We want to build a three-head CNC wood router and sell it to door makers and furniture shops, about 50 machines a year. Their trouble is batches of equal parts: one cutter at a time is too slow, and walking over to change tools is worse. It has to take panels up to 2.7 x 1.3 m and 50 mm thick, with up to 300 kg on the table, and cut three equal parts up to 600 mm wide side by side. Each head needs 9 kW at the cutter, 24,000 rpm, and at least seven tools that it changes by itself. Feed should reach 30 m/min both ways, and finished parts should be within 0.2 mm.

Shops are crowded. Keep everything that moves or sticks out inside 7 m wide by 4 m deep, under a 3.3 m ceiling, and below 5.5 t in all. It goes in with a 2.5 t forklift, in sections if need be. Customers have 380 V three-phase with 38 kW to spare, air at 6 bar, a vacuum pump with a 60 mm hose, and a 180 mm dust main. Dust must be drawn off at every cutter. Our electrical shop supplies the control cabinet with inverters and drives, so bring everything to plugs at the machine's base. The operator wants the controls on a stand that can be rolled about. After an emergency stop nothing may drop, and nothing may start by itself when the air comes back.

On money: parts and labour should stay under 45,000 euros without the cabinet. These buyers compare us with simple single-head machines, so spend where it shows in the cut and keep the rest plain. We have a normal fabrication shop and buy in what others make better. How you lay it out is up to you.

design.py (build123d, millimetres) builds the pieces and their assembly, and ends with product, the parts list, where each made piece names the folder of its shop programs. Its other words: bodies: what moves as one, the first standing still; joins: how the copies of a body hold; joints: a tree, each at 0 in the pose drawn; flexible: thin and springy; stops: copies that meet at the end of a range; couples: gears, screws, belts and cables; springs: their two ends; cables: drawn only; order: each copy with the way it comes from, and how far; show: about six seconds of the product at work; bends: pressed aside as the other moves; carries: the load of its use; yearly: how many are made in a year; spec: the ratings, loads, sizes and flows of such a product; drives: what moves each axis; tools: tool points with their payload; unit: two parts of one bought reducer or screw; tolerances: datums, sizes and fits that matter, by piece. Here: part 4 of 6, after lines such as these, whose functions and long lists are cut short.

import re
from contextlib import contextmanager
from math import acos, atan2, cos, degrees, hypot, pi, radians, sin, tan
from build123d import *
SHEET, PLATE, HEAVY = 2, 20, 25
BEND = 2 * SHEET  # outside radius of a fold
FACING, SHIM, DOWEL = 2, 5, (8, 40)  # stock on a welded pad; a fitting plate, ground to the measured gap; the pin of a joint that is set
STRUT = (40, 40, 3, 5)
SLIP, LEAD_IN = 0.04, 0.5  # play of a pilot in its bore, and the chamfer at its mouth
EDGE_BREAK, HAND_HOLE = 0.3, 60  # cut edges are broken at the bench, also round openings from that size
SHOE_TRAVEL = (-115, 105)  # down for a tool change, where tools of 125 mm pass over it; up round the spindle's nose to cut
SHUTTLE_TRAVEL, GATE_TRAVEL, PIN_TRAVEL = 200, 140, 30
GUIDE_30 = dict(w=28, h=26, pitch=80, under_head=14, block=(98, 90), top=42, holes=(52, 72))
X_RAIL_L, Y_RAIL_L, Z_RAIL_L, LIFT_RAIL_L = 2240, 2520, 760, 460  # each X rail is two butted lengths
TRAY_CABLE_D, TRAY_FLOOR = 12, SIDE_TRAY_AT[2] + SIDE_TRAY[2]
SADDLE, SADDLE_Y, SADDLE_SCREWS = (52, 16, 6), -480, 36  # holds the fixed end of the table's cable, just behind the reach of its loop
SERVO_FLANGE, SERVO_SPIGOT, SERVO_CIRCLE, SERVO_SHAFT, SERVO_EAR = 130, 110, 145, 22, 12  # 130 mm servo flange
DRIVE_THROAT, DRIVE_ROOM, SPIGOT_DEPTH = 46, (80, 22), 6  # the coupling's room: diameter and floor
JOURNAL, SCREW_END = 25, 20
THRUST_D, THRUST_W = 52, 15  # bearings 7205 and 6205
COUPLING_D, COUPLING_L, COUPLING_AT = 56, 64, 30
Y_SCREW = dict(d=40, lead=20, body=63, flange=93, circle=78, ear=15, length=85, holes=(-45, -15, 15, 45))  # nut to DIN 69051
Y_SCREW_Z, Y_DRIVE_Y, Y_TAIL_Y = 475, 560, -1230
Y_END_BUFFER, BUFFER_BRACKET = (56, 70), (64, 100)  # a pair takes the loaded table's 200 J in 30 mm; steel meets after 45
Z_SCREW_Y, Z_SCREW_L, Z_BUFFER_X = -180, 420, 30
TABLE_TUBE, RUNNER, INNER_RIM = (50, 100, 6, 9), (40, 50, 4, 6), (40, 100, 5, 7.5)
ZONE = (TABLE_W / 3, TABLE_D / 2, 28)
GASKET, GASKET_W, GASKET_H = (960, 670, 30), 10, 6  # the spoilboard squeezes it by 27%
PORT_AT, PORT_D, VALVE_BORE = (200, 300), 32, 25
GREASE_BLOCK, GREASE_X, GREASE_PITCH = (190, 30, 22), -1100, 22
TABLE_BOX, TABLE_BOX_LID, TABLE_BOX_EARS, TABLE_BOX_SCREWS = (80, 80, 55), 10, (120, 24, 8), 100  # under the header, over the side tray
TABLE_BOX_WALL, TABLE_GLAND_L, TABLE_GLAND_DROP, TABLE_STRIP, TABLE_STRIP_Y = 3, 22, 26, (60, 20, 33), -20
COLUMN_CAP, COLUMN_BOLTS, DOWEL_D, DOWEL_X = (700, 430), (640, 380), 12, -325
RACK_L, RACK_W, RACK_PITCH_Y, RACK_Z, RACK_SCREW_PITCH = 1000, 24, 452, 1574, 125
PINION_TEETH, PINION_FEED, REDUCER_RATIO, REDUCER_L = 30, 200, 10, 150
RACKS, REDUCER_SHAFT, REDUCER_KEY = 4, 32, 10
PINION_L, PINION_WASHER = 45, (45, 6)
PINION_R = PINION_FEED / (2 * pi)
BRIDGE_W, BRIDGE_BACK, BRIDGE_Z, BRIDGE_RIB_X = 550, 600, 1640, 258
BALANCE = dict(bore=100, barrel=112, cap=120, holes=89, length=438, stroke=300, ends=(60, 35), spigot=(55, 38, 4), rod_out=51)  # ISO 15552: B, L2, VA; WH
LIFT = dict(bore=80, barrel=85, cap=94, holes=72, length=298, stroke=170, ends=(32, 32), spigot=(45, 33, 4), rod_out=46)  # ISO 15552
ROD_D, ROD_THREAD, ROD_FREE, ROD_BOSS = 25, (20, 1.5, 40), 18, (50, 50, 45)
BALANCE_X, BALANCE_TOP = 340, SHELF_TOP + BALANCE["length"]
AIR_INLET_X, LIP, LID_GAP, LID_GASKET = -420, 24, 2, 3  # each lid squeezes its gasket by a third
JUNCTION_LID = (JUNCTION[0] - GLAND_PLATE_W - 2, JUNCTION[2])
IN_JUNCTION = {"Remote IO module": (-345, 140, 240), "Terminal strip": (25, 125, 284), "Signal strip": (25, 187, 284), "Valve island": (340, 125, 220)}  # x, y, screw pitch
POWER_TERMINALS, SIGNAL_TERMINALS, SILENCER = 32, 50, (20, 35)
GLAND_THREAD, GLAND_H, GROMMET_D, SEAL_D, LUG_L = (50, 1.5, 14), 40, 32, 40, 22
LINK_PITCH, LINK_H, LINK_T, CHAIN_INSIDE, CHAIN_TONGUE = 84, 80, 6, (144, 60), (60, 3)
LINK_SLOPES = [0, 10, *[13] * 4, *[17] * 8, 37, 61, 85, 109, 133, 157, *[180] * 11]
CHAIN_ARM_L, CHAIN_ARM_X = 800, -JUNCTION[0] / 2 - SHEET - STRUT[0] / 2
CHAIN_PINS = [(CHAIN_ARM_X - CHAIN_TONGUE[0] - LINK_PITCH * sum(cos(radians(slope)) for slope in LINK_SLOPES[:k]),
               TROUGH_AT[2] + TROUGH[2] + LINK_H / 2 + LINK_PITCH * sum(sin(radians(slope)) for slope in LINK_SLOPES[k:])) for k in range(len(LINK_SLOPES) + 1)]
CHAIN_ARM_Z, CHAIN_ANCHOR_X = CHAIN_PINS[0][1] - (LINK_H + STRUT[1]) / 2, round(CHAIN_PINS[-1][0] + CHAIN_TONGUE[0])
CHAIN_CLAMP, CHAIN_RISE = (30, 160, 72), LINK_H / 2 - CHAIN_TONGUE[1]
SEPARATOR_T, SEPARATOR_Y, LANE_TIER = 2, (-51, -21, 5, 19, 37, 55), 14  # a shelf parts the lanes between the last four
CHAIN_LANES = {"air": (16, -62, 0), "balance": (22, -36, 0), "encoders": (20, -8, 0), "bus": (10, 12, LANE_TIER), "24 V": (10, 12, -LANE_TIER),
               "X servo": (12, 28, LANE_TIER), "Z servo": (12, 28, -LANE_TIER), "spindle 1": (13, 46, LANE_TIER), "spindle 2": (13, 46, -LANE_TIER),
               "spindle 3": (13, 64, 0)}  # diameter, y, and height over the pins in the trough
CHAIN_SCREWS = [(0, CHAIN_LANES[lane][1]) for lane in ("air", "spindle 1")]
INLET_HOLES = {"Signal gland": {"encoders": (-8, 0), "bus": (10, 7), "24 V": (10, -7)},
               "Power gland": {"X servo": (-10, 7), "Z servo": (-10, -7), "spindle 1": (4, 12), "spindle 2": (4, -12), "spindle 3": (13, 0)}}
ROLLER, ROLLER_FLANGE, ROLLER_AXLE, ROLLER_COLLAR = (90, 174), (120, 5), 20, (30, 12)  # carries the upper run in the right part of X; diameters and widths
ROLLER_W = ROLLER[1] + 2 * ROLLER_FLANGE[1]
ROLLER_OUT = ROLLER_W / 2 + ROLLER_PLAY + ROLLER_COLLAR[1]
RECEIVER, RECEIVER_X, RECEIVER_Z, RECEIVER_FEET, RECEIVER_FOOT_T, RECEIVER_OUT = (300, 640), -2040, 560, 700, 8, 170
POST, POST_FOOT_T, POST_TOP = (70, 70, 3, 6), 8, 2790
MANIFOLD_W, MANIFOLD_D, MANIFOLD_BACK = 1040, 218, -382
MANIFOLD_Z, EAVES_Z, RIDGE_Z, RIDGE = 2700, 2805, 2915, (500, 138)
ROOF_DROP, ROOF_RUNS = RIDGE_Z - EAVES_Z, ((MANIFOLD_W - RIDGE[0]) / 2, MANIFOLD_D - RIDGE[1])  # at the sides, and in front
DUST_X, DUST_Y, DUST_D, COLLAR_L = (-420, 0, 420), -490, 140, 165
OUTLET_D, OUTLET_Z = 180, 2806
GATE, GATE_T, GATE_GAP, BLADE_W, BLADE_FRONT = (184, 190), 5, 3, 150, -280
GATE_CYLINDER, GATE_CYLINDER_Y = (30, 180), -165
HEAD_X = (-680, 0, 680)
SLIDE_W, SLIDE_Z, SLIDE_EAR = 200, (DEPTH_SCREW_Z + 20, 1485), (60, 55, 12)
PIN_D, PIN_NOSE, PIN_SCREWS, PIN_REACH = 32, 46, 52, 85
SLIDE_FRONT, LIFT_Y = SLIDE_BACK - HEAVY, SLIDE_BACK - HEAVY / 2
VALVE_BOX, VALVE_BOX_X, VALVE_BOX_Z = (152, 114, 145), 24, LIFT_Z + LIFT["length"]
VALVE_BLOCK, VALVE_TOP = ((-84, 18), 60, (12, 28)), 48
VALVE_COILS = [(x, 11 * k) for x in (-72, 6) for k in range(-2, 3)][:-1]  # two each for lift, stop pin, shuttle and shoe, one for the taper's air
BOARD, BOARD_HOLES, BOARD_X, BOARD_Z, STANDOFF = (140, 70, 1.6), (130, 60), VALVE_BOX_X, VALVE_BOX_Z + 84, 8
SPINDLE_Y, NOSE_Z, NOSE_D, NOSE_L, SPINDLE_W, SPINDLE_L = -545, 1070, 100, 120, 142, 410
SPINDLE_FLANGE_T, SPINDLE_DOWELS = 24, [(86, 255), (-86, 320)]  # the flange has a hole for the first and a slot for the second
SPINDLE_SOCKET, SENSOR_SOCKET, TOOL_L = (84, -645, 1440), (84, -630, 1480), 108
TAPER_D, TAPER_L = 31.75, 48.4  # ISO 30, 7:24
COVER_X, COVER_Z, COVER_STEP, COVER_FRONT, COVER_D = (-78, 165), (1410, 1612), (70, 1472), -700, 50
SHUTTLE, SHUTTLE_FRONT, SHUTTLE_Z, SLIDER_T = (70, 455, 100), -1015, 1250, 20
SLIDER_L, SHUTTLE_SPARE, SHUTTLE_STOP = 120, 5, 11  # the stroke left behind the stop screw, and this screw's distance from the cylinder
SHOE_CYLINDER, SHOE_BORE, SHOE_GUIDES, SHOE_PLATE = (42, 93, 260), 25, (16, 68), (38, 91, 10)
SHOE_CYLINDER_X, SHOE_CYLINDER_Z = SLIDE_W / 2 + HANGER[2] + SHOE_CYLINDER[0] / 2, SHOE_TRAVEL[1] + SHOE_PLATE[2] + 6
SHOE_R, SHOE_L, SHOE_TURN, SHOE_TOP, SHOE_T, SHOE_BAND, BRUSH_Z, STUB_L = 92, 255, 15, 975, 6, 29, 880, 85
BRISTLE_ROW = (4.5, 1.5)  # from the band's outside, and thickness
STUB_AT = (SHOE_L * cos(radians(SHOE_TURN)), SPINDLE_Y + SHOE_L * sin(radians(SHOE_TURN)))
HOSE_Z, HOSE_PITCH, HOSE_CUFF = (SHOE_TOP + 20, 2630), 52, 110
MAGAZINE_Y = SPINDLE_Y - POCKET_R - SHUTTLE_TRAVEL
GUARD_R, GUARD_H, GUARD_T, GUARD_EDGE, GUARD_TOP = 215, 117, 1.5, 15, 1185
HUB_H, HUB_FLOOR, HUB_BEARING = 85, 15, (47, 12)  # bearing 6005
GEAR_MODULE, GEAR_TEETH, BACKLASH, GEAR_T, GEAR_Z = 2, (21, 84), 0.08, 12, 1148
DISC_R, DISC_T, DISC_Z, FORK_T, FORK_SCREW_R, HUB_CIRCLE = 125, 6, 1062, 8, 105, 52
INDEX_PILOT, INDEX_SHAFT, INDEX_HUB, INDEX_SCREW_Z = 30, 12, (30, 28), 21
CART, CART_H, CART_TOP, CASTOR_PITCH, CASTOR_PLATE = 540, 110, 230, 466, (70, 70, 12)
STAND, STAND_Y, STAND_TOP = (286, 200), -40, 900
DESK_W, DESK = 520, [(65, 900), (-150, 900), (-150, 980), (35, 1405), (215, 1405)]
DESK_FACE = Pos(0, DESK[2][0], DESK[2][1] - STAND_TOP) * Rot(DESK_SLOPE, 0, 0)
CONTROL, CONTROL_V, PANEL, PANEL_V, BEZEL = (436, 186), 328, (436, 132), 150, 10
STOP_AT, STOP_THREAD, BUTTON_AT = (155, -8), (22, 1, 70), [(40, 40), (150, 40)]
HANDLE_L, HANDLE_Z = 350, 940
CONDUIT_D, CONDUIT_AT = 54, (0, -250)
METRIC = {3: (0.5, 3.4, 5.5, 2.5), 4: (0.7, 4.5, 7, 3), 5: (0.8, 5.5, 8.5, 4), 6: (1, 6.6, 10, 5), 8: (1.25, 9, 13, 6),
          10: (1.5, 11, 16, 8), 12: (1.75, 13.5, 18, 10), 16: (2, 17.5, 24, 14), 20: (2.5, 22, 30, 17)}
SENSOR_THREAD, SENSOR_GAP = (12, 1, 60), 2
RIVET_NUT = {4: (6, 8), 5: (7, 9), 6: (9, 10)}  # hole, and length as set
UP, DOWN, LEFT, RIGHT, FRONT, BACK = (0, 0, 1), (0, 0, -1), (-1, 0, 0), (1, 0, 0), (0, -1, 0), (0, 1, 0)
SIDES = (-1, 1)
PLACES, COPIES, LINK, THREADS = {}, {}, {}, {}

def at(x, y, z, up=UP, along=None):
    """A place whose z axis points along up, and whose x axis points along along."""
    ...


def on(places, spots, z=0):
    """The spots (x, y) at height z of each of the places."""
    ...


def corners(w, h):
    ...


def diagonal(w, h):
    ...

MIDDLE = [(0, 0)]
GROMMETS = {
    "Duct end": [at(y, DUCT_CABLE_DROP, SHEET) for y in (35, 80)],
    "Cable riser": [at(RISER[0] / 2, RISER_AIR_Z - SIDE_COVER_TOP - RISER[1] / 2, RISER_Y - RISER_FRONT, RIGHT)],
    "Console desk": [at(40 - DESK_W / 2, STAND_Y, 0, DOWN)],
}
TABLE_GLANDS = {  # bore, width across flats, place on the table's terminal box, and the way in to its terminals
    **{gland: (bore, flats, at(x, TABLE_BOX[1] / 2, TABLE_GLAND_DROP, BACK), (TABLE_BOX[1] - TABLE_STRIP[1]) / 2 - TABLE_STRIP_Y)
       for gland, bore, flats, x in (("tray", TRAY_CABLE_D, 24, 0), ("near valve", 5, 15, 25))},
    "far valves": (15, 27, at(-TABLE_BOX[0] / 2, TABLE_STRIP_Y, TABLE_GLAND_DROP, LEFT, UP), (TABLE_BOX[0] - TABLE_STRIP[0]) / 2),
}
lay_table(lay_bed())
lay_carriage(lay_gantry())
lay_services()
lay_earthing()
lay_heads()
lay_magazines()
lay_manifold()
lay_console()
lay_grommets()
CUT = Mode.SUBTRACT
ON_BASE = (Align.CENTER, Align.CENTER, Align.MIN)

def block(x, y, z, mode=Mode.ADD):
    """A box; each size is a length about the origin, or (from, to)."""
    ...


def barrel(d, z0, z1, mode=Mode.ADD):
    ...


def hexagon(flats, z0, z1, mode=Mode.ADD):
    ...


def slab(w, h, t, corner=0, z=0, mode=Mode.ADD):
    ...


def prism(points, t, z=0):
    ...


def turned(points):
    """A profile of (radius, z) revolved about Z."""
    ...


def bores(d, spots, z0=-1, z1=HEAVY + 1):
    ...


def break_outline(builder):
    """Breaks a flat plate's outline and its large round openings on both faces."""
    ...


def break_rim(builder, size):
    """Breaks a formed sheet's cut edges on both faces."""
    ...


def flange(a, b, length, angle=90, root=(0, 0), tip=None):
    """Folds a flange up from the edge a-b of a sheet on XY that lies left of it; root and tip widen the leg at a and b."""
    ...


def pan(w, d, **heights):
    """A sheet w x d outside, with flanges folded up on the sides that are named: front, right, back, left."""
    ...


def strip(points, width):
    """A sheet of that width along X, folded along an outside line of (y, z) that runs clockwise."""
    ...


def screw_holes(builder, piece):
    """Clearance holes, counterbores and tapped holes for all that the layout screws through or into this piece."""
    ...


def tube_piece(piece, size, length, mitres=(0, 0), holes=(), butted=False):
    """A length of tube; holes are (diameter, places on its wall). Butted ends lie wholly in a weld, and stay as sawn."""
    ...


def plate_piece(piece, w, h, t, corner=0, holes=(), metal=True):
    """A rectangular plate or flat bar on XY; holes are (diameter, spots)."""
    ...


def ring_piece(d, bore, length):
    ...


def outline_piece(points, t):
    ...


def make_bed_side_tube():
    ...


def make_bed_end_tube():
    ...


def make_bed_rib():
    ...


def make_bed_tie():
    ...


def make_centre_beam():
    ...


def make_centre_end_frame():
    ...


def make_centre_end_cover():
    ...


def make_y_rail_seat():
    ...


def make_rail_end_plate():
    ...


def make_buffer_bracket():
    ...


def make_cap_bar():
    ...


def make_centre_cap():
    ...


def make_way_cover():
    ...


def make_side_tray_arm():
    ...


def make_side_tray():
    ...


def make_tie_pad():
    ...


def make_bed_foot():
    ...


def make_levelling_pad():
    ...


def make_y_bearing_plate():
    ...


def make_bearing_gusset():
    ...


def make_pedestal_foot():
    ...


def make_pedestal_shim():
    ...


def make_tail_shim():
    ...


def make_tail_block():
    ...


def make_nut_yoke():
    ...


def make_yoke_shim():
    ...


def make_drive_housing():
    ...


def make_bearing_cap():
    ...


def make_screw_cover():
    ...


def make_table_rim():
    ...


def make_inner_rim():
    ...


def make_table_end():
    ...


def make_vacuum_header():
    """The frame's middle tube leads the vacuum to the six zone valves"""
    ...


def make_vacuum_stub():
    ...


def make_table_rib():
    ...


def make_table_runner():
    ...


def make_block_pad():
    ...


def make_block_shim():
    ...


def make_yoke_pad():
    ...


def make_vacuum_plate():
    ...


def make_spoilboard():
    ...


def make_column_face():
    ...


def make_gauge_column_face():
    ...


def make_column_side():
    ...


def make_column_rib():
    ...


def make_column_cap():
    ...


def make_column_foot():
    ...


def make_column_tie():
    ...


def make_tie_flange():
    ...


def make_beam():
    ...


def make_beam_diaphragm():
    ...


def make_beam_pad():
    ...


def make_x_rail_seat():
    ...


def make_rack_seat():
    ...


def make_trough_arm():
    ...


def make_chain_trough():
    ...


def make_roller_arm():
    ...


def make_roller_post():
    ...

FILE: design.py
def make_manifold_roof(edge=EDGE_BREAK):
    drop, (side_run, front_run) = ROOF_DROP, ROOF_RUNS
    side, front = atan2(drop, side_run), atan2(drop, front_run)
    x, y = RIDGE[0] / 2 - BEND * tan(side / 2), RIDGE[1] - BEND * tan(front / 2)
    side_leg, front_leg = hypot(drop, side_run) - BEND * tan(side / 2), hypot(drop, front_run) - BEND * tan(front / 2)
    with BuildPart() as part:
        block(2 * x, (0, y), (0, SHEET))
        flange((x, 0), (x, y), side_leg, degrees(side), tip=(0, front_run))
        flange((x, y), (-x, y), front_leg, degrees(front), tip=(side_run - 2, side_run - 2))
        flange((-x, y), (-x, 0), side_leg, degrees(side), tip=(front_run, 0))
        break_rim(part, edge)
    return part.part


def make_manifold_back():
    w, eaves, ridge = MANIFOLD_W / 2, EAVES_Z - MANIFOLD_Z, RIDGE_Z - MANIFOLD_Z
    with BuildPart() as part:
        prism([(-w, 0), (w, 0), (w, eaves), (RIDGE[0] / 2, ridge), (-RIDGE[0] / 2, ridge), (-w, eaves)], SHEET)
        break_outline(part)
        bores(OUTLET_D - 8, [(0, OUTLET_Z - MANIFOLD_Z)])
        screw_holes(part, "Manifold back")
    return part.part


def make_manifold_outlet():
    return ring_piece(OUTLET_D, OUTLET_D - 2 * SHEET, 80)


def make_manifold_arm():
    return tube_piece("Manifold arm", POST, Z_SCREW_Y - MANIFOLD_BACK - SHEET, (0, -45))


def make_manifold_post():
    return tube_piece("Manifold post", POST, POST_TOP - POST[0] / 2 - BALANCE_TOP - POST_FOOT_T, (0, -45))


def make_post_foot():
    return plate_piece("Post foot", BALANCE["cap"], BALANCE["cap"], POST_FOOT_T, 8, [(BALANCE["spigot"][0] + 1, MIDDLE)])


def make_gate_spacer():
    with BuildPart() as part:
        slab(*GATE, GATE_GAP, 3)
        block(BLADE_W + 1, (-GATE[1] / 2, GATE[1] / 2 - 20), (0, GATE_GAP), CUT)
        screw_holes(part, "Gate spacer")
    return part.part


def make_gate_plate():
    with BuildPart() as part:
        slab(*GATE, GATE_T, 3)
        block(60, (GATE_CYLINDER_Y - GATE_CYLINDER[1] / 2 - 2, 0), (0, GATE_T))
        break_outline(part)
        Hole(DUST_D / 2 - 4)
        screw_holes(part, "Gate plate")
    return part.part


def make_gate_blade(edge=EDGE_BREAK):
    """Lies upside down; the rod pushes on its folded tab."""
    with BuildPart() as part:
        block(BLADE_W, (20 - GATE[1] / 2, -BLADE_FRONT - BEND), (0, SHEET))
        flange((BLADE_W / 2, -BLADE_FRONT - BEND), (-BLADE_W / 2, -BLADE_FRONT - BEND), 36)
        tips = part.edges().filter_by(Axis.Y).group_by(Axis.Z)[-1]
        chamfer(tips, 60, 22, reference=part.faces().sort_by(Axis.Z)[-1])
        break_rim(part, edge)
        screw_holes(part, "Gate blade")
    return part.part


def make_port_collar():
    return ring_piece(DUST_D, DUST_D - 2 * SHEET, COLLAR_L)


# ---------------------------------------------------------------- Console
def make_console_base(edge=EDGE_BREAK):
    with BuildPart() as part:
        pan(CART, CART, front=CART_H, right=CART_H, back=CART_H, left=CART_H)
        break_rim(part, edge)
    return part.part


def make_castor_plate():
    return plate_piece("Castor plate", *CASTOR_PLATE, 4)


def make_console_stand(edge=EDGE_BREAK):
    with BuildPart() as part:
        pan(STAND[0], STAND_TOP - CART_TOP, left=STAND[1], right=STAND[1])
        break_rim(part, edge)
    return part.part


def make_stand_back():
    return plate_piece("Stand back", STAND[0], STAND_TOP - CART_TOP, SHEET, 2, [(CONDUIT_D + 6, [CONDUIT_AT])])


def make_console_desk(edge=EDGE_BREAK):
    with BuildPart() as part:
        strip([(y, z - STAND_TOP) for y, z in DESK], DESK_W)
        break_rim(part, edge)
        bores(120, [(0, STAND_Y)], 0, SHEET)
        bores(GROMMET_D, GROMMETS["Console desk"], -SHEET, 0)
        for size, v in ((CONTROL, CONTROL_V), (PANEL, PANEL_V)):
            with Locations(DESK_FACE * Pos(0, v)):
                block(size[0] - 30, size[1] - 30, (-SHEET, 0), CUT)
        bores(22.5, on([DESK_FACE], BUTTON_AT), -SHEET, 0)  # IEC 60947-5-1, 22 mm
        screw_holes(part, "Console desk")
    return part.part


def make_desk_side():
    return outline_piece([(y, z - STAND_TOP) for y, z in reversed(DESK)], SHEET)


def make_desk_back():
    return plate_piece("Desk back", DESK_W, round(hypot(DESK[-1][0] - DESK[0][0], DESK[-1][1] - DESK[0][1])) - 7, SHEET, 2)


# ---------------------------------------------------------------- Bought: fasteners, guides, screws and bearings
def make_cap_screw(d, length):
    with BuildPart() as part:
        barrel(d, -length, 0)
        barrel(METRIC[d][2], 0, d)
        hexagon(METRIC[d][3], d / 2, d, CUT)
    return part.part


def make_button_screw(d, length):
    r, h = {4: 3.8, 5: 4.75, 6: 5.25}[d], 0.55 * d
    with BuildPart() as part:
        turned([(0, -length), (d / 2, -length), (d / 2, 0), (r, 0), (r, 0.2 * h), (0.55 * r, h), (0, h)])
        hexagon(METRIC[d - 1][3], h / 3, h, CUT)
    return part.part


def make_hexagon_screw(d, length):
    with BuildPart() as part:
        barrel(d, -length, 0)
        hexagon(1.5 * d, 0, 0.625 * d)
    return part.part


def make_set_screw(d, length):
    with BuildPart() as part:
        barrel(d, -length, 0)
        hexagon(d / 2, -d / 2, 0, CUT)
    return part.part


def make_dowel(d, length):
    with BuildPart() as part:
        barrel(d, 0, length)
        chamfer(part.edges().filter_by(GeomType.CIRCLE), 1)
    return part.part


def make_standoff():
    return ring_piece(4.2, 3, STANDOFF)


def make_lock_nut(d):
    with BuildPart() as part:
        hexagon(1.5 * d, 0, d - 1.2)
        Hole(d / 2)
    return part.part


def make_thin_nut(d, flats, h):
    with BuildPart() as part:
        hexagon(flats, 0, h)
        Hole(d / 2)
    return part.part


def make_rivet_nut(d):
    """Its flush head and the bulge behind the wall are left off"""
    with BuildPart() as part:
        barrel(RIVET_NUT[d][0], -RIVET_NUT[d][1], 0)
        Hole(d / 2)
    return part.part


def rail_section(size, play=0):
    w, h = size["w"] / 2 + play, size["h"] + play
    flank = [(w, 0), (w, 6 + play), (w - 4, 9 + play), (w - 4, 13 - play), (w, 16 - play), (w, h - 2), (w - 2, h)]
    with BuildSketch(Plane.YZ) as section:
        Polygon(*flank, *[(-y, z) for y, z in reversed(flank)], align=None)
    return section.sketch


def make_rail(piece, size, length):
    with BuildPart() as part:
        extrude(rail_section(size), length / 2, both=True)
        screw_holes(part, piece)
    return part.part

def make_guide_block(piece, size):
    (length, w), top = size["block"], size["top"]
    with BuildPart() as part:
        block(length, size["w"] + 22, (6, top - 2))  # end caps with wipers
        block(length - 26, w, (top - 16, top))
        extrude(rail_section(size, 0.05), length, both=True, mode=CUT)
        screw_holes(part, piece)
    return part.part


def make_ball_screw(size, length, tail):
    """z = 0 is the drive housing's seat; the ball track is left off"""
    with BuildPart() as part:
        barrel(size["d"], -length, -PLATE - 10)
        barrel(32, -length - 10 * tail, -PLATE)
        barrel(JOURNAL, -length - (12 + THRUST_W) * tail, COUPLING_AT - 4)
        barrel(SCREW_END, 0, COUPLING_AT + 28)
    return part.part


def make_ball_nut(piece, size):
    with BuildPart() as part:
        with BuildSketch():
            Circle(size["flange"] / 2)
            Rectangle(size["flange"], size["circle"], mode=Mode.INTERSECT)
        extrude(amount=size["ear"])
        barrel(size["body"] - SLIP, -size["length"], 0)
        Hole(size["d"] / 2 + 0.05)
        screw_holes(part, piece)
    return part.part


def make_bearing_ring(d, width, inner):
    race = round(JOURNAL + 0.32 * (d - JOURNAL), 1)
    return ring_piece(race, JOURNAL, width) if inner else ring_piece(d, race + 0.1, width)


def make_shaft_nut_km5():
    with BuildPart() as part:
        turned([(JOURNAL / 2, 0), (15.5, 0), (19, 2), (19, 7), (JOURNAL / 2, 7)])
        with PolarLocations(19, 4):
            block(4, 5, (0, 7), CUT)
    return part.part


def make_disc_coupling():
    with BuildPart() as part:
        barrel(COUPLING_D - 12, 0, COUPLING_L)
        for z0, z1 in ((0, 24), (28, 36), (40, COUPLING_L)):
            barrel(COUPLING_D, z0, z1)
        Hole(SCREW_END / 2)
        barrel(SERVO_SHAFT, 29, COUPLING_L, CUT)
        for hub in ((0, 20), (COUPLING_L - 20, COUPLING_L)):
            block(2, (0, COUPLING_D), hub, CUT)  # clamping slit
    return part.part


# ---------------------------------------------------------------- Bought: motors, gearing and cylinders
def make_servo_stator(piece, length):
    with BuildPart() as part:
        with BuildSketch() as body:
            Rectangle(SERVO_FLANGE, SERVO_FLANGE)
            chamfer(body.vertices(), 39)
        extrude(amount=length - 35)
        slab(SERVO_FLANGE, SERVO_FLANGE, SERVO_EAR, 10)
        barrel(SERVO_SPIGOT - SLIP, -5, 0)
        barrel(90, length - 35, length)  # absolute encoder
        with Locations(at(0, 0, length - 60, BACK), at(0, -15, length - 17, BACK)):
            barrel(28, 0, 90)  # power and encoder sockets
        barrel(SERVO_SHAFT + 0.1, -5, 20, CUT)
        barrel(71, 20, 141, CUT)
        screw_holes(part, piece)
    return part.part


def make_servo_rotor():
    with BuildPart() as part:
        barrel(SERVO_SHAFT, -50, 21)
        barrel(70, 20.1, 140.9)
    return part.part


def make_reducer_case():
    with BuildPart() as part:
        barrel(SERVO_CIRCLE + 20, 0, SERVO_EAR)
        barrel(SERVO_SPIGOT - SLIP, -8, 0)
        barrel(118, 0, REDUCER_L - 30)
        slab(SERVO_FLANGE, SERVO_FLANGE, 30, 10, REDUCER_L - 30)
        barrel(SERVO_SPIGOT, REDUCER_L - SPIGOT_DEPTH, REDUCER_L, CUT)
        barrel(60.1, 10, REDUCER_L - 12, CUT)
        Hole(REDUCER_SHAFT / 2 + 0.05)
        screw_holes(part, "Reducer case")
    return part.part


def make_reducer_output():
    end, shoulder = RACK_Z + 2 - BRIDGE_Z, RACK_Z + PINION_L - BRIDGE_Z
    with BuildPart() as part:
        barrel(REDUCER_SHAFT, end, 11)
        barrel(REDUCER_SHAFT + 8, shoulder, -9)
        barrel(60, 10.1, 80)
        block(REDUCER_KEY, (0, REDUCER_SHAFT / 2 + 3), (end, shoulder))  # DIN 6885 key
        screw_holes(part, "Reducer output")  # DIN 332 centre hole
    return part.part


def make_reducer_input():
    with BuildPart() as part:
        barrel(60, 80.2, REDUCER_L - 12.1)
        barrel(SERVO_SHAFT, REDUCER_L - 52, REDUCER_L, CUT)
        block(2, (0, 30), (REDUCER_L - 40, REDUCER_L), CUT)  # clamping slit
    return part.part


def make_rack():
    """y = 0 is the pitch line; the helix of the teeth is left off"""
    pitch = PINION_FEED / PINION_TEETH
    gaps = range(-round(RACK_L / pitch / 2), round(RACK_L / pitch / 2) + 1)
    teeth = [(k * pitch + x, y) for k in reversed(gaps) for x, y in ((2.5, 2), (0.8, -2.5), (-0.8, -2.5), (-2.5, 2))]
    with BuildPart() as part:
        block(RACK_L, (2 - RACK_W, -4), (0, RACK_W))
        screw_holes(part, "Rack")
        prism([(-RACK_L / 2, -2.5), (-RACK_L / 2, -4), (RACK_L / 2, -4), (RACK_L / 2, -2.5), *teeth[2:-2]], RACK_W)
    return part.part


def make_pinion():
    with BuildPart() as part:
        with BuildSketch(Plane.XY.offset(1)):
            Circle(PINION_R - 2.5)
            with PolarLocations(PINION_R, PINION_TEETH, -90):
                Polygon((-3, -1.9), (0, -1.55), (2, -0.65), (2, 0.65), (0, 1.55), (-3, 1.9), align=None)
        extrude(amount=RACK_W)
        barrel(55, RACK_W, PINION_L)
        Hole(REDUCER_SHAFT / 2)
        block(REDUCER_KEY, (0, REDUCER_SHAFT / 2 + 3.3), (0, PINION_L), CUT)
    return part.part


def make_cylinder_ends(piece, size):
    """Both end caps with their spigots and tie rods."""
    (front, rear), length, (spigot, nose, tail) = size["ends"], size["length"], size["spigot"]
    with BuildPart() as part:
        slab(size["cap"], size["cap"], front, 10)
        slab(size["cap"], size["cap"], rear, 10, length - rear)
        with GridLocations(size["holes"], size["holes"], 2, 2):
            barrel(8, front, length - rear)
        barrel(spigot, -nose, 0)
        barrel(spigot, length, length + tail)
        barrel(ROD_D + 0.1, -nose, front, CUT)
        screw_holes(part, piece)
    return part.part


def make_cylinder_barrel(size):
    with BuildPart() as part:
        barrel(size["barrel"], size["ends"][0], size["length"] - size["ends"][1])
        Hole(size["bore"] / 2)
    return part.part


def make_piston_rod(size):
    """z = 0 is the shoulder behind the thread."""
    low = size["rod_out"] + size["ends"][0] + size["stroke"]
    piston = (low, low + size["length"] - sum(size["ends"]) - size["stroke"])
    with BuildPart() as part:
        barrel(ROD_THREAD[0], -ROD_THREAD[2], 0)
        barrel(ROD_D, 0, piston[0])
        barrel(size["bore"] - 0.1, *piston)
        with GridLocations(32, 0, 2, 1):
            block(10, ROD_D, (4, 18), CUT)  # spanner flats
    return part.part


def make_balance_rod():
    return make_piston_rod(BALANCE)


def make_lift_rod():
    return make_piston_rod(LIFT)


def make_shoe_cylinder():
    """z = 0 is the top of the shoe's lid."""
    with BuildPart() as part:
        slab(*SHOE_CYLINDER, 3, SHOE_CYLINDER_Z)
        barrel(SHOE_BORE, SHOE_CYLINDER_Z + 15, SHOE_CYLINDER_Z + 30 + SHOE_TRAVEL[1] - SHOE_TRAVEL[0], CUT)
        barrel(12.1, 0, SHOE_CYLINDER_Z + 15, CUT)
        bores(SHOE_GUIDES[0] + 0.1, diagonal(0, SHOE_GUIDES[1]), 0, SHOE_CYLINDER_Z + SHOE_CYLINDER[2])
        screw_holes(part, "Shoe cylinder")
    return part.part


def make_shoe_rod():
    """Piston, rod, end plate and both guide rods."""
    piston = SHOE_CYLINDER_Z + 15 - SHOE_TRAVEL[0]
    with BuildPart() as part:
        slab(*SHOE_PLATE, 4)
        screw_holes(part, "Shoe rod")
        barrel(12, 0, piston)
        barrel(SHOE_BORE - 0.1, piston, piston + 15)
        with Locations(*diagonal(0, SHOE_GUIDES[1])):
            barrel(SHOE_GUIDES[0], 0, piston + 65)
    return part.part


def make_stopper_cylinder():
    with BuildPart() as part:
        slab(70, 70, 80, 6, -80)
        barrel(PIN_NOSE - 0.2, 0, PIN_REACH - PIN_TRAVEL - 2)
        barrel(PIN_D + 0.1, -25, PIN_REACH, CUT)
        barrel(50, -40 - PIN_TRAVEL, -25, CUT)
        screw_holes(part, "Stopper cylinder")
    return part.part


def make_stop_pin():
    with BuildPart() as part:
        barrel(49.9, -40, -25)
        barrel(PIN_D, -25, PIN_REACH)
    return part.part


def make_spindle_motor():
    back, (hole, slot) = SLIDE_FRONT - SPINDLE_Y, SPINDLE_DOWELS
    with BuildPart() as part:
        slab(SPINDLE_W, SPINDLE_W, SPINDLE_L - NOSE_L, 14, NOSE_L)
        with Locations((0, -SPINDLE_W / 2)), GridLocations(18, 0, 6, 1):
            block(6, 8, (NOSE_L, 330), CUT)  # cooling ribs
        barrel(NOSE_D, 6, NOSE_L)
        block(SLIDE_W - 2, (back - SPINDLE_FLANGE_T, back), (185, SPINDLE_L))
        with BuildSketch(Plane.XZ.offset(-back)), Locations(slot):
            SlotCenterToCenter(2, DOWEL[0], rotation=degrees(atan2(slot[1] - hole[1], slot[0] - hole[0])))
        extrude(amount=SPINDLE_FLANGE_T, mode=CUT)
        barrel(80, SPINDLE_L, SPINDLE_L + 75)  # tool release piston and fan
        block(SPINDLE_W - 6, (COVER_FRONT + SHEET - SPINDLE_Y, -55), (COVER_Z[0] + 5 - NOSE_Z, COVER_Z[1] - 4 - NOSE_Z))  # terminal box
        with Locations(*[Pos(0, -SPINDLE_Y, -NOSE_Z) * at(*socket, LEFT) for socket in (SPINDLE_SOCKET, SENSOR_SOCKET)]):
            barrel(30, 0, 20)  # keyed sockets, one for power and one for signals
        barrel(55.1, 6, 150, CUT)
        barrel(81, 150, 350, CUT)
        screw_holes(part, "Spindle motor")
    return part.part


def make_spindle_shaft():
    small = (TAPER_D - TAPER_L * 7 / 24) / 2
    with BuildPart() as part:
        turned([(TAPER_D / 2, 0), (27.5, 0), (27.5, 150.1), (40, 150.1), (40, 349.9), (0, 349.9), (0, 75), (6.5, 75), (6.5, TAPER_L + 1), (small, TAPER_L + 1), (small, TAPER_L)])
    return part.part


def make_tool_holder():
    small, groove = (TAPER_D - TAPER_L * 7 / 24) / 2, DISC_Z - NOSE_Z
    with BuildPart() as part:
        turned([(0, -50), (25, -50), (25, -29), (20, -29), (20, -21), (25, -21), (25, groove - FORK_T - 0.1), (22, groove - FORK_T - 0.1), (22, groove + 0.1),
                (25, groove + 0.1), (25, -2), (TAPER_D / 2, -2), (TAPER_D / 2, 0), (small, TAPER_L), (4.5, TAPER_L), (4.5, 64), (6.5, 66), (6.5, 72), (0, 72)])
        barrel(12, -50, -15, CUT)
    return part.part


def make_router_bit():
    with BuildPart() as part:
        barrel(12, -TOOL_L, -18)
        with PolarLocations(0, 2):
            block((1.5, 7), (0, 7), (-TOOL_L, -55), CUT)  # straight flutes
    return part.part


def make_tool_fork():
    """The two sprung rollers that keep the holder in are left off"""
    with BuildPart() as part:
        prism([(-70, -26), (-25, -31), (18, -31), (18, -26), (10, -22.1), (0, -22.1), (0, 22.1), (10, 22.1), (18, 26), (18, 31), (-25, 31), (-70, 26)], FORK_T)
        Hole(22.1)
        screw_holes(part, "Tool fork")
    return part.part


def make_shuttle_cylinder():
    w, length, h = SHUTTLE
    front = SHUTTLE_FRONT - MAGAZINE_Y
    with BuildPart() as part:
        block((0, w), (front, front + length), h)
        block((w, w + 2 * SHUTTLE_STOP + 2), (front + length - 20, front + length), 40)  # lug of the stop screw
        track = (-SLIDER_L / 2, SHUTTLE_TRAVEL + SHUTTLE_SPARE + SLIDER_L / 2)
        block((w - 22, w - 10), track, 60, CUT)
        block((w - 10, w), track, 36, CUT)
        with Locations(at(w / 2, front, 0, FRONT)):
            barrel(38, -4, 0, CUT)
            block(28, (21, 31), (-3, 0), CUT)
            bores(10, corners(w - 22, h - 22), -8, 0)
        screw_holes(part, "Shuttle cylinder")
    return part.part


def make_shuttle_slider():
    w = SHUTTLE[0]
    with BuildPart() as part:
        block((w + 0.5, w + SLIDER_T), SLIDER_L, 90)
        block((w - 11, w + 1), SLIDER_L, 35.9)
        block((w - 21.95, w - 10.05), SLIDER_L, 59.9)
        screw_holes(part, "Shuttle slider")
    return part.part


def make_index_motor():
    with BuildPart() as part:
        slab(80, 80, 45, 6)
        barrel(78, 45, 160)
        barrel(50, 160, 180)  # encoder
        barrel(INDEX_PILOT - SLIP, -4, 0)
        barrel(INDEX_SHAFT + 0.1, -4, 10, CUT)
        barrel(40.1, 10, 30, CUT)
        screw_holes(part, "Index motor")
    return part.part


def make_index_motor_shaft():
    end = GEAR_Z + 2 - GUARD_TOP - HUB_FLOOR
    with BuildPart() as part:
        barrel(INDEX_SHAFT, end, 11)
        barrel(40, 10.1, 29.9)
        block(12, (5, 6), (end, end + 28), CUT)  # flat for the set screw
    return part.part


def make_gate_cylinder():
    w, length = GATE_CYLINDER
    with BuildPart() as part:
        slab(w, w, length, 3, -length / 2)
        barrel(20, -76, GATE_TRAVEL - 64, CUT)
        barrel(10.1, 0, length, CUT)
        screw_holes(part, "Gate cylinder")
    return part.part


def make_gate_rod():
    with BuildPart() as part:
        barrel(19.9, -76, -64)
        barrel(10, -64, GATE_CYLINDER_Y - BLADE_FRONT - SHEET)
        screw_holes(part, "Gate rod")
    return part.part


# ---------------------------------------------------------------- Bought: air, vacuum, dust and electrics
def make_buffer(d, h, stud=(10, 18)):
    with BuildPart() as part:
        barrel(d, 0, h)
        chamfer(part.edges().sort_by(Axis.Z)[-1], round(d / 10))
        barrel(stud[0], -stud[1], 0)
    return part.part


def make_y_buffer():
    return plate_piece("Y buffer", 44, 34, 20, 4)


def make_proximity_switch():
    with BuildPart() as part:
        barrel(SENSOR_THREAD[0], -SENSOR_THREAD[2], 0)
        chamfer(part.edges().filter_by(GeomType.CIRCLE), 0.6)
    return part.part


def make_zone_valve():
    reach, top = ZONE[1] / 2 - TABLE_TUBE[0] / 2 - PORT_AT[1], TABLE_TUBE[1] / 2 + 16
    with BuildPart() as part:
        slab(104, 60, 8, 8)
        block(64, 64, (8, 82))
        with Locations(at(0, 0, reach, BACK)):
            barrel(PORT_D - 0.2, 0, top)
            barrel(VALVE_BORE - 1, 0, top, CUT)
        barrel(44, 82, 130)  # coil
        barrel(VALVE_BORE, 0, reach + 15, CUT)
        screw_holes(part, "Zone valve")
    return part.part


def make_gasket_cord():
    with BuildPart() as part:
        slab(GASKET[0] + GASKET_W, GASKET[1] + GASKET_W, GASKET_H, GASKET[2] + GASKET_W / 2)
        slab(GASKET[0] - GASKET_W, GASKET[1] - GASKET_W, GASKET_H, GASKET[2] - GASKET_W / 2, mode=CUT)
    return part.part


def skirt(inset, wall, z0, z1, mode=Mode.ADD):
    """A band that follows the dust shoe's outline."""
    with BuildSketch(Plane.XY.offset(z0)) as outline:
        SlotCenterToCenter(SHOE_L, 2 * (SHOE_R - inset))
        SlotCenterToCenter(SHOE_L, 2 * (SHOE_R - inset - wall), mode=CUT)
    extrude(outline.sketch, z1 - z0, mode=mode)


def make_brush():
    with BuildPart() as part:
        skirt(SHEET + 0.3, 6, 0, 22)
        skirt(*BRISTLE_ROW, 0, 7, CUT)
        screw_holes(part, "Brush")
    return part.part


def make_bristles():
    """The row of bristles is drawn as a skirt"""
    with BuildPart() as part:
        skirt(*BRISTLE_ROW, BRUSH_Z - (SHOE_TOP - SHOE_T - SHOE_BAND), 7)
    return part.part


def make_dust_hose(head, through):
    """Spiral hose from a shoe's stub, which is its origin, up to its port; the spiral is drawn as rings, wider apart than its turns"""
    foot = Vector(HEAD_X[head] + STUB_AT[0], STUB_AT[1], HOSE_Z[0])
    top, cuff = Vector(DUST_X[head], DUST_Y, HOSE_Z[1]) - foot, Vector(0, 0, HOSE_CUFF)
    with BuildLine() as route:
        Line((0, 0, 0), cuff)
        Spline(cuff, *(Vector(p) - foot for p in through), top - cuff, tangents=(UP, UP))
        Line(top - cuff, top)
    path = route.wire()
    count = 2 * round(path.length / HOSE_PITCH)
    planes = [Plane(path @ (k / count), Vector(BACK).cross(path % (k / count)), path % (k / count)) for k in range(count + 1)]
    with BuildPart() as part:
        for wall, mode in ((1, Mode.ADD), (0, CUT)):
            loft([Face(Wire.make_circle(DUST_D / 2 + wall + 5 * (k % 2), plane)) for k, plane in enumerate(planes)], ruled=True, mode=mode)
            for clamp in (planes[2], planes[-3]) * wall:
                with Locations(clamp):
                    barrel(DUST_D + 10, -6, 6)
                    block(16, (DUST_D / 2, DUST_D / 2 + 14), 10)
    return part.part


def make_left_dust_hose():
    return make_dust_hose(0, [(-425, -485, 1750)])


def make_middle_dust_hose():
    return make_dust_hose(1, [(254, -505, 1350), (252, -555, 1620), (188, -605, 1850), (82, -615, 2060), (24, -550, 2310)])


def make_right_dust_hose():
    return make_dust_hose(2, [(934, -505, 1350), (932, -555, 1620), (868, -605, 1850), (735, -625, 2030), (575, -610, 2200), (450, -535, 2350)])


def make_head_drag_chain():
    with BuildPart() as part:
        block(52, 32, (0, LIFT["length"]))
        with Locations(*[(0, 0, z) for z in range(0, LIFT["length"], 30)]):
            block(60, 38, (0, 26))
        block(60, (-42, 0), (0, 3))
        block(44, 26, (0, LIFT["length"]), CUT)
        screw_holes(part, "Head drag chain")
    return part.part


def make_x_drag_chain():
    """Lies on its side: inner and outer side plates on their pins, two cross bars a link, separators and a shelf in every second one, and a tongue at each end."""
    (w, h), floor = CHAIN_INSIDE, (-LINK_H / 2, CHAIN_TONGUE[1] - LINK_H / 2)
    links = [Pos((a[0] + b[0]) / 2, (a[1] + b[1]) / 2) * Rot(0, 0, slope) for a, b, slope in zip(CHAIN_PINS, CHAIN_PINS[1:], LINK_SLOPES)]
    with BuildPart() as part:
        for layer in (0, 1):
            with BuildSketch(Plane.XY.offset(w / 2 + layer * LINK_T)), Locations(*links[layer::2]):
                SlotCenterToCenter(LINK_PITCH, LINK_H - 2 * layer)
            extrude(amount=LINK_T)
        with Locations(*CHAIN_PINS):
            barrel(26, w / 2, w / 2 + 2 * LINK_T + 1)
        mirror(about=Plane.XY)
        with Locations(*links), GridLocations(0, h + 8, 1, 2):
            block(20, 8, w + 2 * LINK_T)
        with Locations(*links[::2]):
            with Locations(*[(0, 0, -y) for y in SEPARATOR_Y]):
                block(16, h, SEPARATOR_T)
            block(12, SEPARATOR_T, (-SEPARATOR_Y[-1], -SEPARATOR_Y[-4]))
        for pin, clamp_x in ((CHAIN_PINS[0], CHAIN_ARM_X), (CHAIN_PINS[-1], CHAIN_ANCHOR_X)):
            with Locations((0, pin[1])):
                block((pin[0] - 20, clamp_x + STRUT[0] / 2), floor, w + 4 * LINK_T)
        screw_holes(part, "X drag chain")
    return part.part


def make_support_roller():
    with BuildPart() as part:
        barrel(ROLLER[0], 0, ROLLER_W / 2)
        barrel(ROLLER_FLANGE[0], ROLLER[1] / 2, ROLLER_W / 2)
        rim = part.edges().filter_by(GeomType.CIRCLE).group_by(SortBy.RADIUS)[-1].sort_by(Axis.Z)[0]
        chamfer(rim, ROLLER_FLANGE[1] - 1)  # leads the chain in
        mirror(about=Plane.XY)
        Hole(ROLLER_AXLE / 2 + 0.05)
    return part.part


def make_support_roller_axle():
    flats, collar = ROLLER_COLLAR
    end = ROLLER_OUT - collar
    with BuildPart() as part:
        barrel(ROLLER_AXLE, -end, end)
        barrel(flats, -end - 2, -end)
        hexagon(flats, end, ROLLER_OUT)
        screw_holes(part, "Support roller axle")
    return part.part


def make_lift_valve():
    span, depth, (low, high) = VALVE_BLOCK
    with BuildPart() as part:
        block(2 * span[1], depth, (0, low))
        block(*VALVE_BLOCK)
        with Locations((sum(span) / 2, 0)), GridLocations(0, 11, 1, 5):
            block(50, 10, (high, VALVE_TOP))
        with Locations(*VALVE_COILS):
            block(24, 10, (high, VALVE_TOP))
        screw_holes(part, "Lift valve")
    return part.part


def make_release_valve():
    with BuildPart() as part:
        block(54, 70, (0, 30))
        block(26, (35, 64), (4, 28))  # coil
        screw_holes(part, "Release valve")
    return part.part


def make_valve_island():
    with BuildPart() as part:
        block(240, 70, (0, 3))
        block(190, 80, (0, 30))
        with GridLocations(30, 0, 6, 1):
            block(26, 100, (30, 75))
        barrel(SILENCER[0], -SILENCER[1], 0)  # the exhaust leaves through the box's floor
        screw_holes(part, "Valve island")
    return part.part


def make_terminal_strip(piece, count, pitch, levels):
    with BuildPart() as part:
        block(IN_JUNCTION[piece][2] + 16, 35, (0, 3))  # EN 60715 rail
        with GridLocations(pitch, 0, count, 1):
            block(pitch - 0.4, 56, (3, 36 + 12 * levels))
        screw_holes(part, piece)
    return part.part


def make_remote_io_module():
    with BuildPart() as part:
        slab(IN_JUNCTION["Remote IO module"][2] + 16, 70, 3, 3)
        slab(220, 90, 45, 3)
        with GridLocations(52, 66, 4, 2):
            block(46, 14, (45, 58))  # plugs
        screw_holes(part, "Remote IO module")
    return part.part


def make_lid_gasket(piece, w, h, side):
    with BuildPart() as part:
        slab(w, h, LID_GASKET, 4)
        slab(w - 2 * side, h - 2 * LIP, LID_GASKET, 4, mode=CUT)
        screw_holes(part, piece)
    return part.part


def make_junction_box_gasket():
    return make_lid_gasket("Junction box gasket", *JUNCTION_LID, LIP / 2)


def make_valve_box_gasket():
    return make_lid_gasket("Valve box gasket", VALVE_BOX[0] + 1.5 * SHEET, VALVE_BOX[2], 8)


def make_conduit_gland():
    with BuildPart() as part:
        barrel(GLAND_THREAD[0], -GLAND_THREAD[2], 0)
        hexagon(62, 0, 10)
        barrel(64, 10, GLAND_H)
        Hole(21)
        barrel(55, 12, GLAND_H, CUT)
    return part.part


def make_inlet_gland(piece):
    """Its cap squeezes a rubber insert that has a hole for each cable."""
    with BuildPart() as part:
        barrel(GLAND_THREAD[0], -GLAND_THREAD[2], 0)
        hexagon(62, 0, 10)
        barrel(60, 10, GLAND_H)
        barrel(42, -GLAND_THREAD[2], GLAND_H / 2, CUT)
        for lane, spot in INLET_HOLES[piece].items():
            bores(CHAIN_LANES[lane][0], [spot], 0, GLAND_H)
    return part.part


def make_grommet(hole):
    with BuildPart() as part:
        barrel(hole + 8, 0, 2)
        barrel(hole, -SHEET, 0)
        barrel(hole + 1.6, -SHEET - 2, -SHEET)
        Hole(hole / 2 - 3)
    return part.part


def make_cable_seal():
    """Sold closed: each cable pierces the membrane, which closes round it."""
    with BuildPart() as part:
        add(make_grommet(SEAL_D))
        barrel(SEAL_D, 0, 1)
    return part.part


def make_bush(hole, length):
    with BuildPart() as part:
        barrel(hole + 3, 0, 1.5)
        barrel(hole, -length, 0)
        Hole(hole / 2 - 1.2)
    return part.part


def make_earth_lug():
    with BuildPart() as part:
        barrel(13, 0, 1)
        block((0, 10), 7, (0, 1))
        block((9, LUG_L), 7, (0, 7))
        screw_holes(part, "Earth lug")
    return part.part


def make_chain_clamp():
    with BuildPart() as part:
        slab(*CHAIN_CLAMP, 3)
        for d, y, tier in CHAIN_LANES.values():
            bores(d, [at(0, y, CHAIN_RISE + tier, RIGHT)], -CHAIN_CLAMP[0], CHAIN_CLAMP[0])
        bores(11, CHAIN_SCREWS, 6, CHAIN_CLAMP[2])
        screw_holes(part, "Chain clamp")
    return part.part


def make_cable_saddle():
    """Its screws squeeze the cable onto the tray's floor."""
    with BuildPart() as part:
        slab(*SADDLE, 3)
        block(TRAY_CABLE_D + 10, SADDLE[1], (0, TRAY_CABLE_D + 5))
        block(TRAY_CABLE_D, SADDLE[1], (0, TRAY_CABLE_D / 2), mode=CUT)
        bores(TRAY_CABLE_D, [at(0, 0, TRAY_CABLE_D / 2, BACK)], -SADDLE[1], SADDLE[1])
        screw_holes(part, "Cable saddle")
    return part.part


def make_table_terminal_box():
    """Its glands grip the cable from the side tray, the valves' leads and the earth wire."""
    w, d, h = TABLE_BOX
    with BuildPart() as part:
        slab(*TABLE_BOX_EARS, 4)
        slab(w, d, h - TABLE_BOX_LID, 4)
        slab(w - 2, d - 2, h, 3)  # lid
        slab(*(size - 2 * TABLE_BOX_WALL for size in TABLE_BOX), 1, TABLE_BOX_WALL, CUT)
        for bore, flats, place, _ in TABLE_GLANDS.values():
            with BuildSketch(Plane(place)) as nut:
                RegularPolygon(flats / 2, 6, major_radius=False)
            extrude(nut.sketch, 6)
            with Locations(place):
                barrel(flats - 2, 0, TABLE_GLAND_L)
                barrel(bore, -TABLE_BOX_WALL, TABLE_GLAND_L, CUT)
        screw_holes(part, "Table terminal box")
    return part.part


def make_table_terminal_strip():
    with BuildPart() as part:
        with Locations((0, TABLE_STRIP_Y, TABLE_BOX_WALL)):
            Box(*TABLE_STRIP, align=ON_BASE)
    return part.part


def make_connector(piece):
    with BuildPart() as part:
        slab(114, 44, 4, 4)
        slab(92, 42, 30, 5)
        slab(78, 34, 20, 3, -20)
        slab(82, 34, 16, 3, 14, CUT)
        screw_holes(part, piece)
    return part.part


def make_oil_pump():
    with BuildPart() as part:
        slab(100, 156, 4, 6)
        slab(150, 110, 130, 14)
        slab(140, 100, 60, 8, 130)
        with Locations((45, 0)):
            barrel(36, 190, 205)  # filler cap
        screw_holes(part, "Oil pump")
    return part.part


def make_grease_block():
    with BuildPart() as part:
        slab(*GREASE_BLOCK, 2)
        with Locations(*[at(GREASE_PITCH * k, -GREASE_BLOCK[1] / 2, GREASE_BLOCK[2] / 2, FRONT) for k in range(-3, 4)]):
            barrel(6.5, 0, 14)  # nipples to DIN 71412
        screw_holes(part, "Grease block")
    return part.part


def make_air_receiver():
    """Lies along Y, on a foot at each end."""
    d, length = RECEIVER
    with BuildPart() as part:
        with Locations(at(0, 0, RECEIVER_OUT, BACK)):
            barrel(d, -length / 2, length / 2)
            fillet(part.edges().filter_by(GeomType.CIRCLE), d / 4)
            offset(amount=-3, mode=CUT)
            barrel(50, length / 2, length / 2 + 70)  # regulator, check and safety valves
            barrel(20, -length / 2 - 35, -length / 2)  # drain
        for s in SIDES:
            with Locations((0, s * RECEIVER_FEET / 2)):
                block(150, 60, (0, RECEIVER_FOOT_T))
            with Locations((0, s * (length / 2 + 2))):
                block(100, 6, (0, RECEIVER_OUT - 35))
        screw_holes(part, "Air receiver")
    return part.part


def make_air_service_unit():
    with BuildPart() as part:
        slab(196, 50, 3, 4)
        block(150, 56, (3, 70))
        with Locations(at(-40, 0, 40, FRONT), at(40, 0, 40, FRONT)):
            barrel(50, 0, 140)  # filter and fine filter bowls
        with Locations(at(40, 0, 40, BACK)):
            barrel(40, 0, 85)  # regulator knob
        block((-62, -22), (28, 90), (20, 60))  # dump valve with its coil
        block((48, 72), 30, (70, 92))  # lockable shut-off
        barrel(44, 70, 90)  # gauge
        screw_holes(part, "Air service unit")
    return part.part


def make_vacuum_gauge():
    with BuildPart() as part:
        barrel(20, -14, 40)
        hexagon(32, 0, 18)
        with Locations(at(0, 0, 68, FRONT)):
            barrel(92, -20, 22)
            barrel(70, 19, 22, CUT)
        with Locations(at(0, 0, 68, LEFT)):
            barrel(22, 40, 72)  # zeroing knob
    return part.part


def make_gauge_face():
    with BuildPart() as part:
        with Locations(at(0, 0, 68, FRONT)):
            barrel(70, 19, 22)
            block(42, (0, 18), (19, 22), CUT)
    return part.part


def make_panel_unit(piece, size, depth):
    with BuildPart() as part:
        slab(*size, BEZEL, 6)
        block(size[0] - 34, size[1] - 34, (-depth, 0))
        screw_holes(part, piece)
    return part.part


def make_control_screen():
    with BuildPart() as part:
        block((-170, 14), (-48, 76), (BEZEL, BEZEL + 1))
    return part.part


def make_control_keypad():
    with BuildPart() as part:
        with Locations((135, 2)):
            block(120, 156, (BEZEL, BEZEL + 0.5))
            with GridLocations(20, 22, 6, 7):
                block(15, 16, (BEZEL, BEZEL + 4))
    return part.part


def make_soft_keys():
    with BuildPart() as part:
        with Locations((-80, -70)):
            block(224, 4, (BEZEL, BEZEL + 0.5))
            with GridLocations(34, 0, 7, 1):
                block(22, 10, (BEZEL, BEZEL + 3))
    return part.part


def make_panel_keypad():
    with BuildPart() as part:
        with Locations((-38, 0)):
            block(310, 106, (BEZEL, BEZEL + 0.5))
            with GridLocations(26, 28, 12, 4):
                block(18, 17, (BEZEL, BEZEL + 4))
    return part.part


def make_emergency_stop_button():
    with BuildPart() as part:
        turned([(0, -STOP_THREAD[2]), (11, -STOP_THREAD[2]), (11, 0), (28, 0), (28, 2), (14, 2), (14, 20), (21, 22), (21, 32), (14, 38), (0, 39)])
    return part.part

def make_push_button():
    with BuildPart() as part:
        turned([(0, -40), (10.5, -40), (10.5, -8), (11.7, -SHEET), (11.1, -SHEET), (11.1, 0), (15, 0), (15, 10), (12, 10), (12, 14), (0, 14)])
        block(30, (-34, -12), (0, 1.5))  # legend plate
    return part.part


def make_console_handle():
    with BuildPart() as part:
        with Locations(at(0, 0, 50, RIGHT)):
            barrel(30, -HANDLE_L / 2 - 16, HANDLE_L / 2 + 16)
        fillet(part.edges().filter_by(GeomType.CIRCLE), 8)
        with GridLocations(HANDLE_L, 0, 2, 1):
            barrel(15, 0, 50)
        screw_holes(part, "Console handle")
    return part.part


def make_handwheel():
    with BuildPart() as part:
        slab(75, 140, 42, 12)
        with Locations((0, -30)):
            barrel(60, 42, 58)
        with Locations((0, -48), (-18, 38), (18, 38)):
            barrel(14, 42, 72)
    return part.part


def make_castor_fork():
    axle = CART_TOP - CART_H - 38
    with BuildPart() as part:
        barrel(12, -20, 0)
        barrel(58, 0, 24)
        block(46, (-22, 40), (24, axle + 10))
        block(38, (-22, 40), (32, axle + 10), CUT)
        with Locations(at(0, 22, axle, RIGHT)):
            barrel(10, -27, 27)
    return part.part


def make_castor_wheel():
    with BuildPart() as part:
        with Locations(at(0, 22, CART_TOP - CART_H - 38, RIGHT)):
            barrel(76, -18, 18)
            fillet(part.edges().filter_by(GeomType.CIRCLE), 6)
            Hole(5.05)
    return part.part


def copies(piece, shape):
    return [place * shape for place in PLACES[piece]]


if __name__ == "__main__":
    assembly = Compound(children=[
        *copies("Bed side tube", make_bed_side_tube()),  # Bed side tube
        *copies("Bed end tube", make_bed_end_tube()),  # Bed end tube
        *copies("Bed rib", make_bed_rib()),  # Bed rib
        *copies("Bed foot", make_bed_foot()),  # Bed foot
        *copies("Lock nut M16", make_lock_nut(16)),  # Lock nut M16
        *copies("Levelling screw M16x80", make_hexagon_screw(16, 80)),  # Levelling screw M16x80
        *copies("Levelling pad", make_levelling_pad()),  # Levelling pad
        *copies("Bed tie", make_bed_tie()),  # Bed tie
        *copies("Centre beam", make_centre_beam()),  # Centre beam
        *copies("Buffer bracket", make_buffer_bracket()),  # Buffer bracket
        *copies("Y end buffer", make_buffer(*Y_END_BUFFER)),  # Y end buffer
        *copies("Pedestal shim", make_pedestal_shim()),  # Pedestal shim
        *copies("Pedestal foot", make_pedestal_foot()),  # Pedestal foot
        *copies("Dowel", make_dowel(*DOWEL)),  # Dowel
        *copies("Y bearing plate", make_y_bearing_plate()),  # Y bearing plate
        *copies("Bearing gusset", make_bearing_gusset()),  # Bearing gusset
        *copies("Centre end frame", make_centre_end_frame()),  # Centre end frame
        *copies("Y rail seat", make_y_rail_seat()),  # Y rail seat
        *copies("Rail end plate", make_rail_end_plate()),  # Rail end plate
        *copies("Cap bar", make_cap_bar()),  # Cap bar
        *copies("Side tray arm", make_side_tray_arm()),  # Side tray arm
        *copies("Side tray", make_side_tray()),  # Side tray
        *copies("Tie pad", make_tie_pad()),  # Tie pad
        *copies("Way cover", make_way_cover()),  # Way cover
        *copies("Rivet nut M6", make_rivet_nut(6)),  # Rivet nut M6
        *copies("Button screw M6x12", make_button_screw(6, 12)),  # Button screw M6x12
        *copies("Cable saddle", make_cable_saddle()),  # Cable saddle
        *copies("Y rail", make_rail("Y rail", GUIDE_30, Y_RAIL_L)),  # Y rail
        *copies("Cap screw M8x30", make_cap_screw(8, 30)),  # Cap screw M8x30
        *copies("Guide block 30", make_guide_block("Guide block 30", GUIDE_30)),  # Guide block 30
        *copies("Switch nut", make_thin_nut(SENSOR_THREAD[0], 17, 4)),  # Switch nut
        *copies("Proximity switch", make_proximity_switch()),  # Proximity switch
        *copies("Y ball screw", make_ball_screw(Y_SCREW, Y_DRIVE_Y - Y_TAIL_Y - 10, tail=True)),  # Y ball screw
        *copies("Y ball nut", make_ball_nut("Y ball nut", Y_SCREW)),  # Y ball nut
        *copies("Nut yoke", make_nut_yoke()),  # Nut yoke
        *copies("Drive housing", make_drive_housing()),  # Drive housing
        *copies("Thrust bearing outer ring", make_bearing_ring(THRUST_D, THRUST_W, inner=False)),  # Thrust bearing outer ring
        *copies("Thrust bearing inner ring", make_bearing_ring(THRUST_D, THRUST_W, inner=True)),  # Thrust bearing inner ring
        *copies("Bearing cap", make_bearing_cap()),  # Bearing cap
        *copies("Cap screw M5x20", make_cap_screw(5, 20)),  # Cap screw M5x20
        *copies("Cap screw M10x40", make_cap_screw(10, 40)),  # Cap screw M10x40
        *copies("Shaft nut KM5", make_shaft_nut_km5()),  # Shaft nut KM5
        *copies("Disc coupling", make_disc_coupling()),  # Disc coupling
        *copies("Y servo stator", make_servo_stator("Y servo stator", 240)),  # Y servo stator
        *copies("Y servo rotor", make_servo_rotor()),  # Y servo rotor
        *copies("Cap screw M8x25", make_cap_screw(8, 25)),  # Cap screw M8x25
        *copies("Tail block", make_tail_block()),  # Tail block
        *copies("Tail shim", make_tail_shim()),  # Tail shim
        *copies("Tail bearing outer ring", make_bearing_ring(THRUST_D, THRUST_W, inner=False)),  # Tail bearing outer ring
        *copies("Tail bearing inner ring", make_bearing_ring(THRUST_D, THRUST_W, inner=True)),  # Tail bearing inner ring
        *copies("Screw cover", make_screw_cover()),  # Screw cover
        *copies("Centre cap", make_centre_cap()),  # Centre cap
        *copies("Button screw M6x16", make_button_screw(6, 16)),  # Button screw M6x16
        *copies("Y buffer", make_y_buffer()),  # Y buffer
        *copies("Cap screw M6x16", make_cap_screw(6, 16)),  # Cap screw M6x16
        *copies("Centre end cover", make_centre_end_cover()),  # Centre end cover
        *copies("Button screw M5x10", make_button_screw(5, 10)),  # Button screw M5x10
        *copies("Table rim", make_table_rim()),  # Table rim
        *copies("Inner rim", make_inner_rim()),  # Inner rim
        *copies("Table end", make_table_end()),  # Table end
        *copies("Vacuum header", make_vacuum_header()),  # Vacuum header
        *copies("Vacuum stub", make_vacuum_stub()),  # Vacuum stub
        *copies("Table rib", make_table_rib()),  # Table rib
        *copies("Table runner", make_table_runner()),  # Table runner
        *copies("Block pad", make_block_pad()),  # Block pad
        *copies("Yoke pad", make_yoke_pad()),  # Yoke pad
        *copies("Block shim", make_block_shim()),  # Block shim
        *copies("Yoke shim", make_yoke_shim()),  # Yoke shim
        *copies("Grease block", make_grease_block()),  # Grease block
        *copies("Table terminal box", make_table_terminal_box()),  # Table terminal box
        *copies("Table terminal strip", make_table_terminal_strip()),  # Table terminal strip
        *copies("Cap screw M6x30", make_cap_screw(6, 30)),  # Cap screw M6x30
        *copies("Cap screw M12x50", make_cap_screw(12, 50)),  # Cap screw M12x50
        *copies("Cap screw M10x35", make_cap_screw(10, 35)),  # Cap screw M10x35
        *copies("Zone valve", make_zone_valve()),  # Zone valve
        *copies("Vacuum plate", make_vacuum_plate()),  # Vacuum plate
        *copies("Cap screw M6x25", make_cap_screw(6, 25)),  # Cap screw M6x25
        *copies("Gasket cord", make_gasket_cord()),  # Gasket cord
        *copies("Spoilboard", make_spoilboard()),  # Spoilboard
        *copies("Column face", make_column_face()),  # Column face
        *copies("Column rib", make_column_rib()),  # Column rib
        *copies("Column side", make_column_side()),  # Column side
        *copies("Column cap", make_column_cap()),  # Column cap
        *copies("Column foot", make_column_foot()),  # Column foot
        *copies("Column tie", make_column_tie()),  # Column tie
        *copies("Tie flange", make_tie_flange()),  # Tie flange
        *copies("Cap screw M16x40", make_cap_screw(16, 40)),  # Cap screw M16x40
        *copies("Gauge column face", make_gauge_column_face()),  # Gauge column face
        *copies("Beam", make_beam()),  # Beam
        *copies("Beam diaphragm", make_beam_diaphragm()),  # Beam diaphragm
        *copies("Beam pad", make_beam_pad()),  # Beam pad
        *copies("X rail seat", make_x_rail_seat()),  # X rail seat
        *copies("Rack seat", make_rack_seat()),  # Rack seat
        *copies("Trough arm", make_trough_arm()),  # Trough arm
        *copies("Chain trough", make_chain_trough()),  # Chain trough
        *copies("Roller arm", make_roller_arm()),  # Roller arm
        *copies("Roller post", make_roller_post()),  # Roller post
        *copies("Beam dowel", make_dowel(DOWEL_D, 40)),  # Beam dowel
        *copies("Cap screw M20x45", make_cap_screw(20, 45)),  # Cap screw M20x45
        *copies("X rail", make_rail("X rail", GUIDE_30, X_RAIL_L)),  # X rail
        *copies("Rack", make_rack()),  # Rack
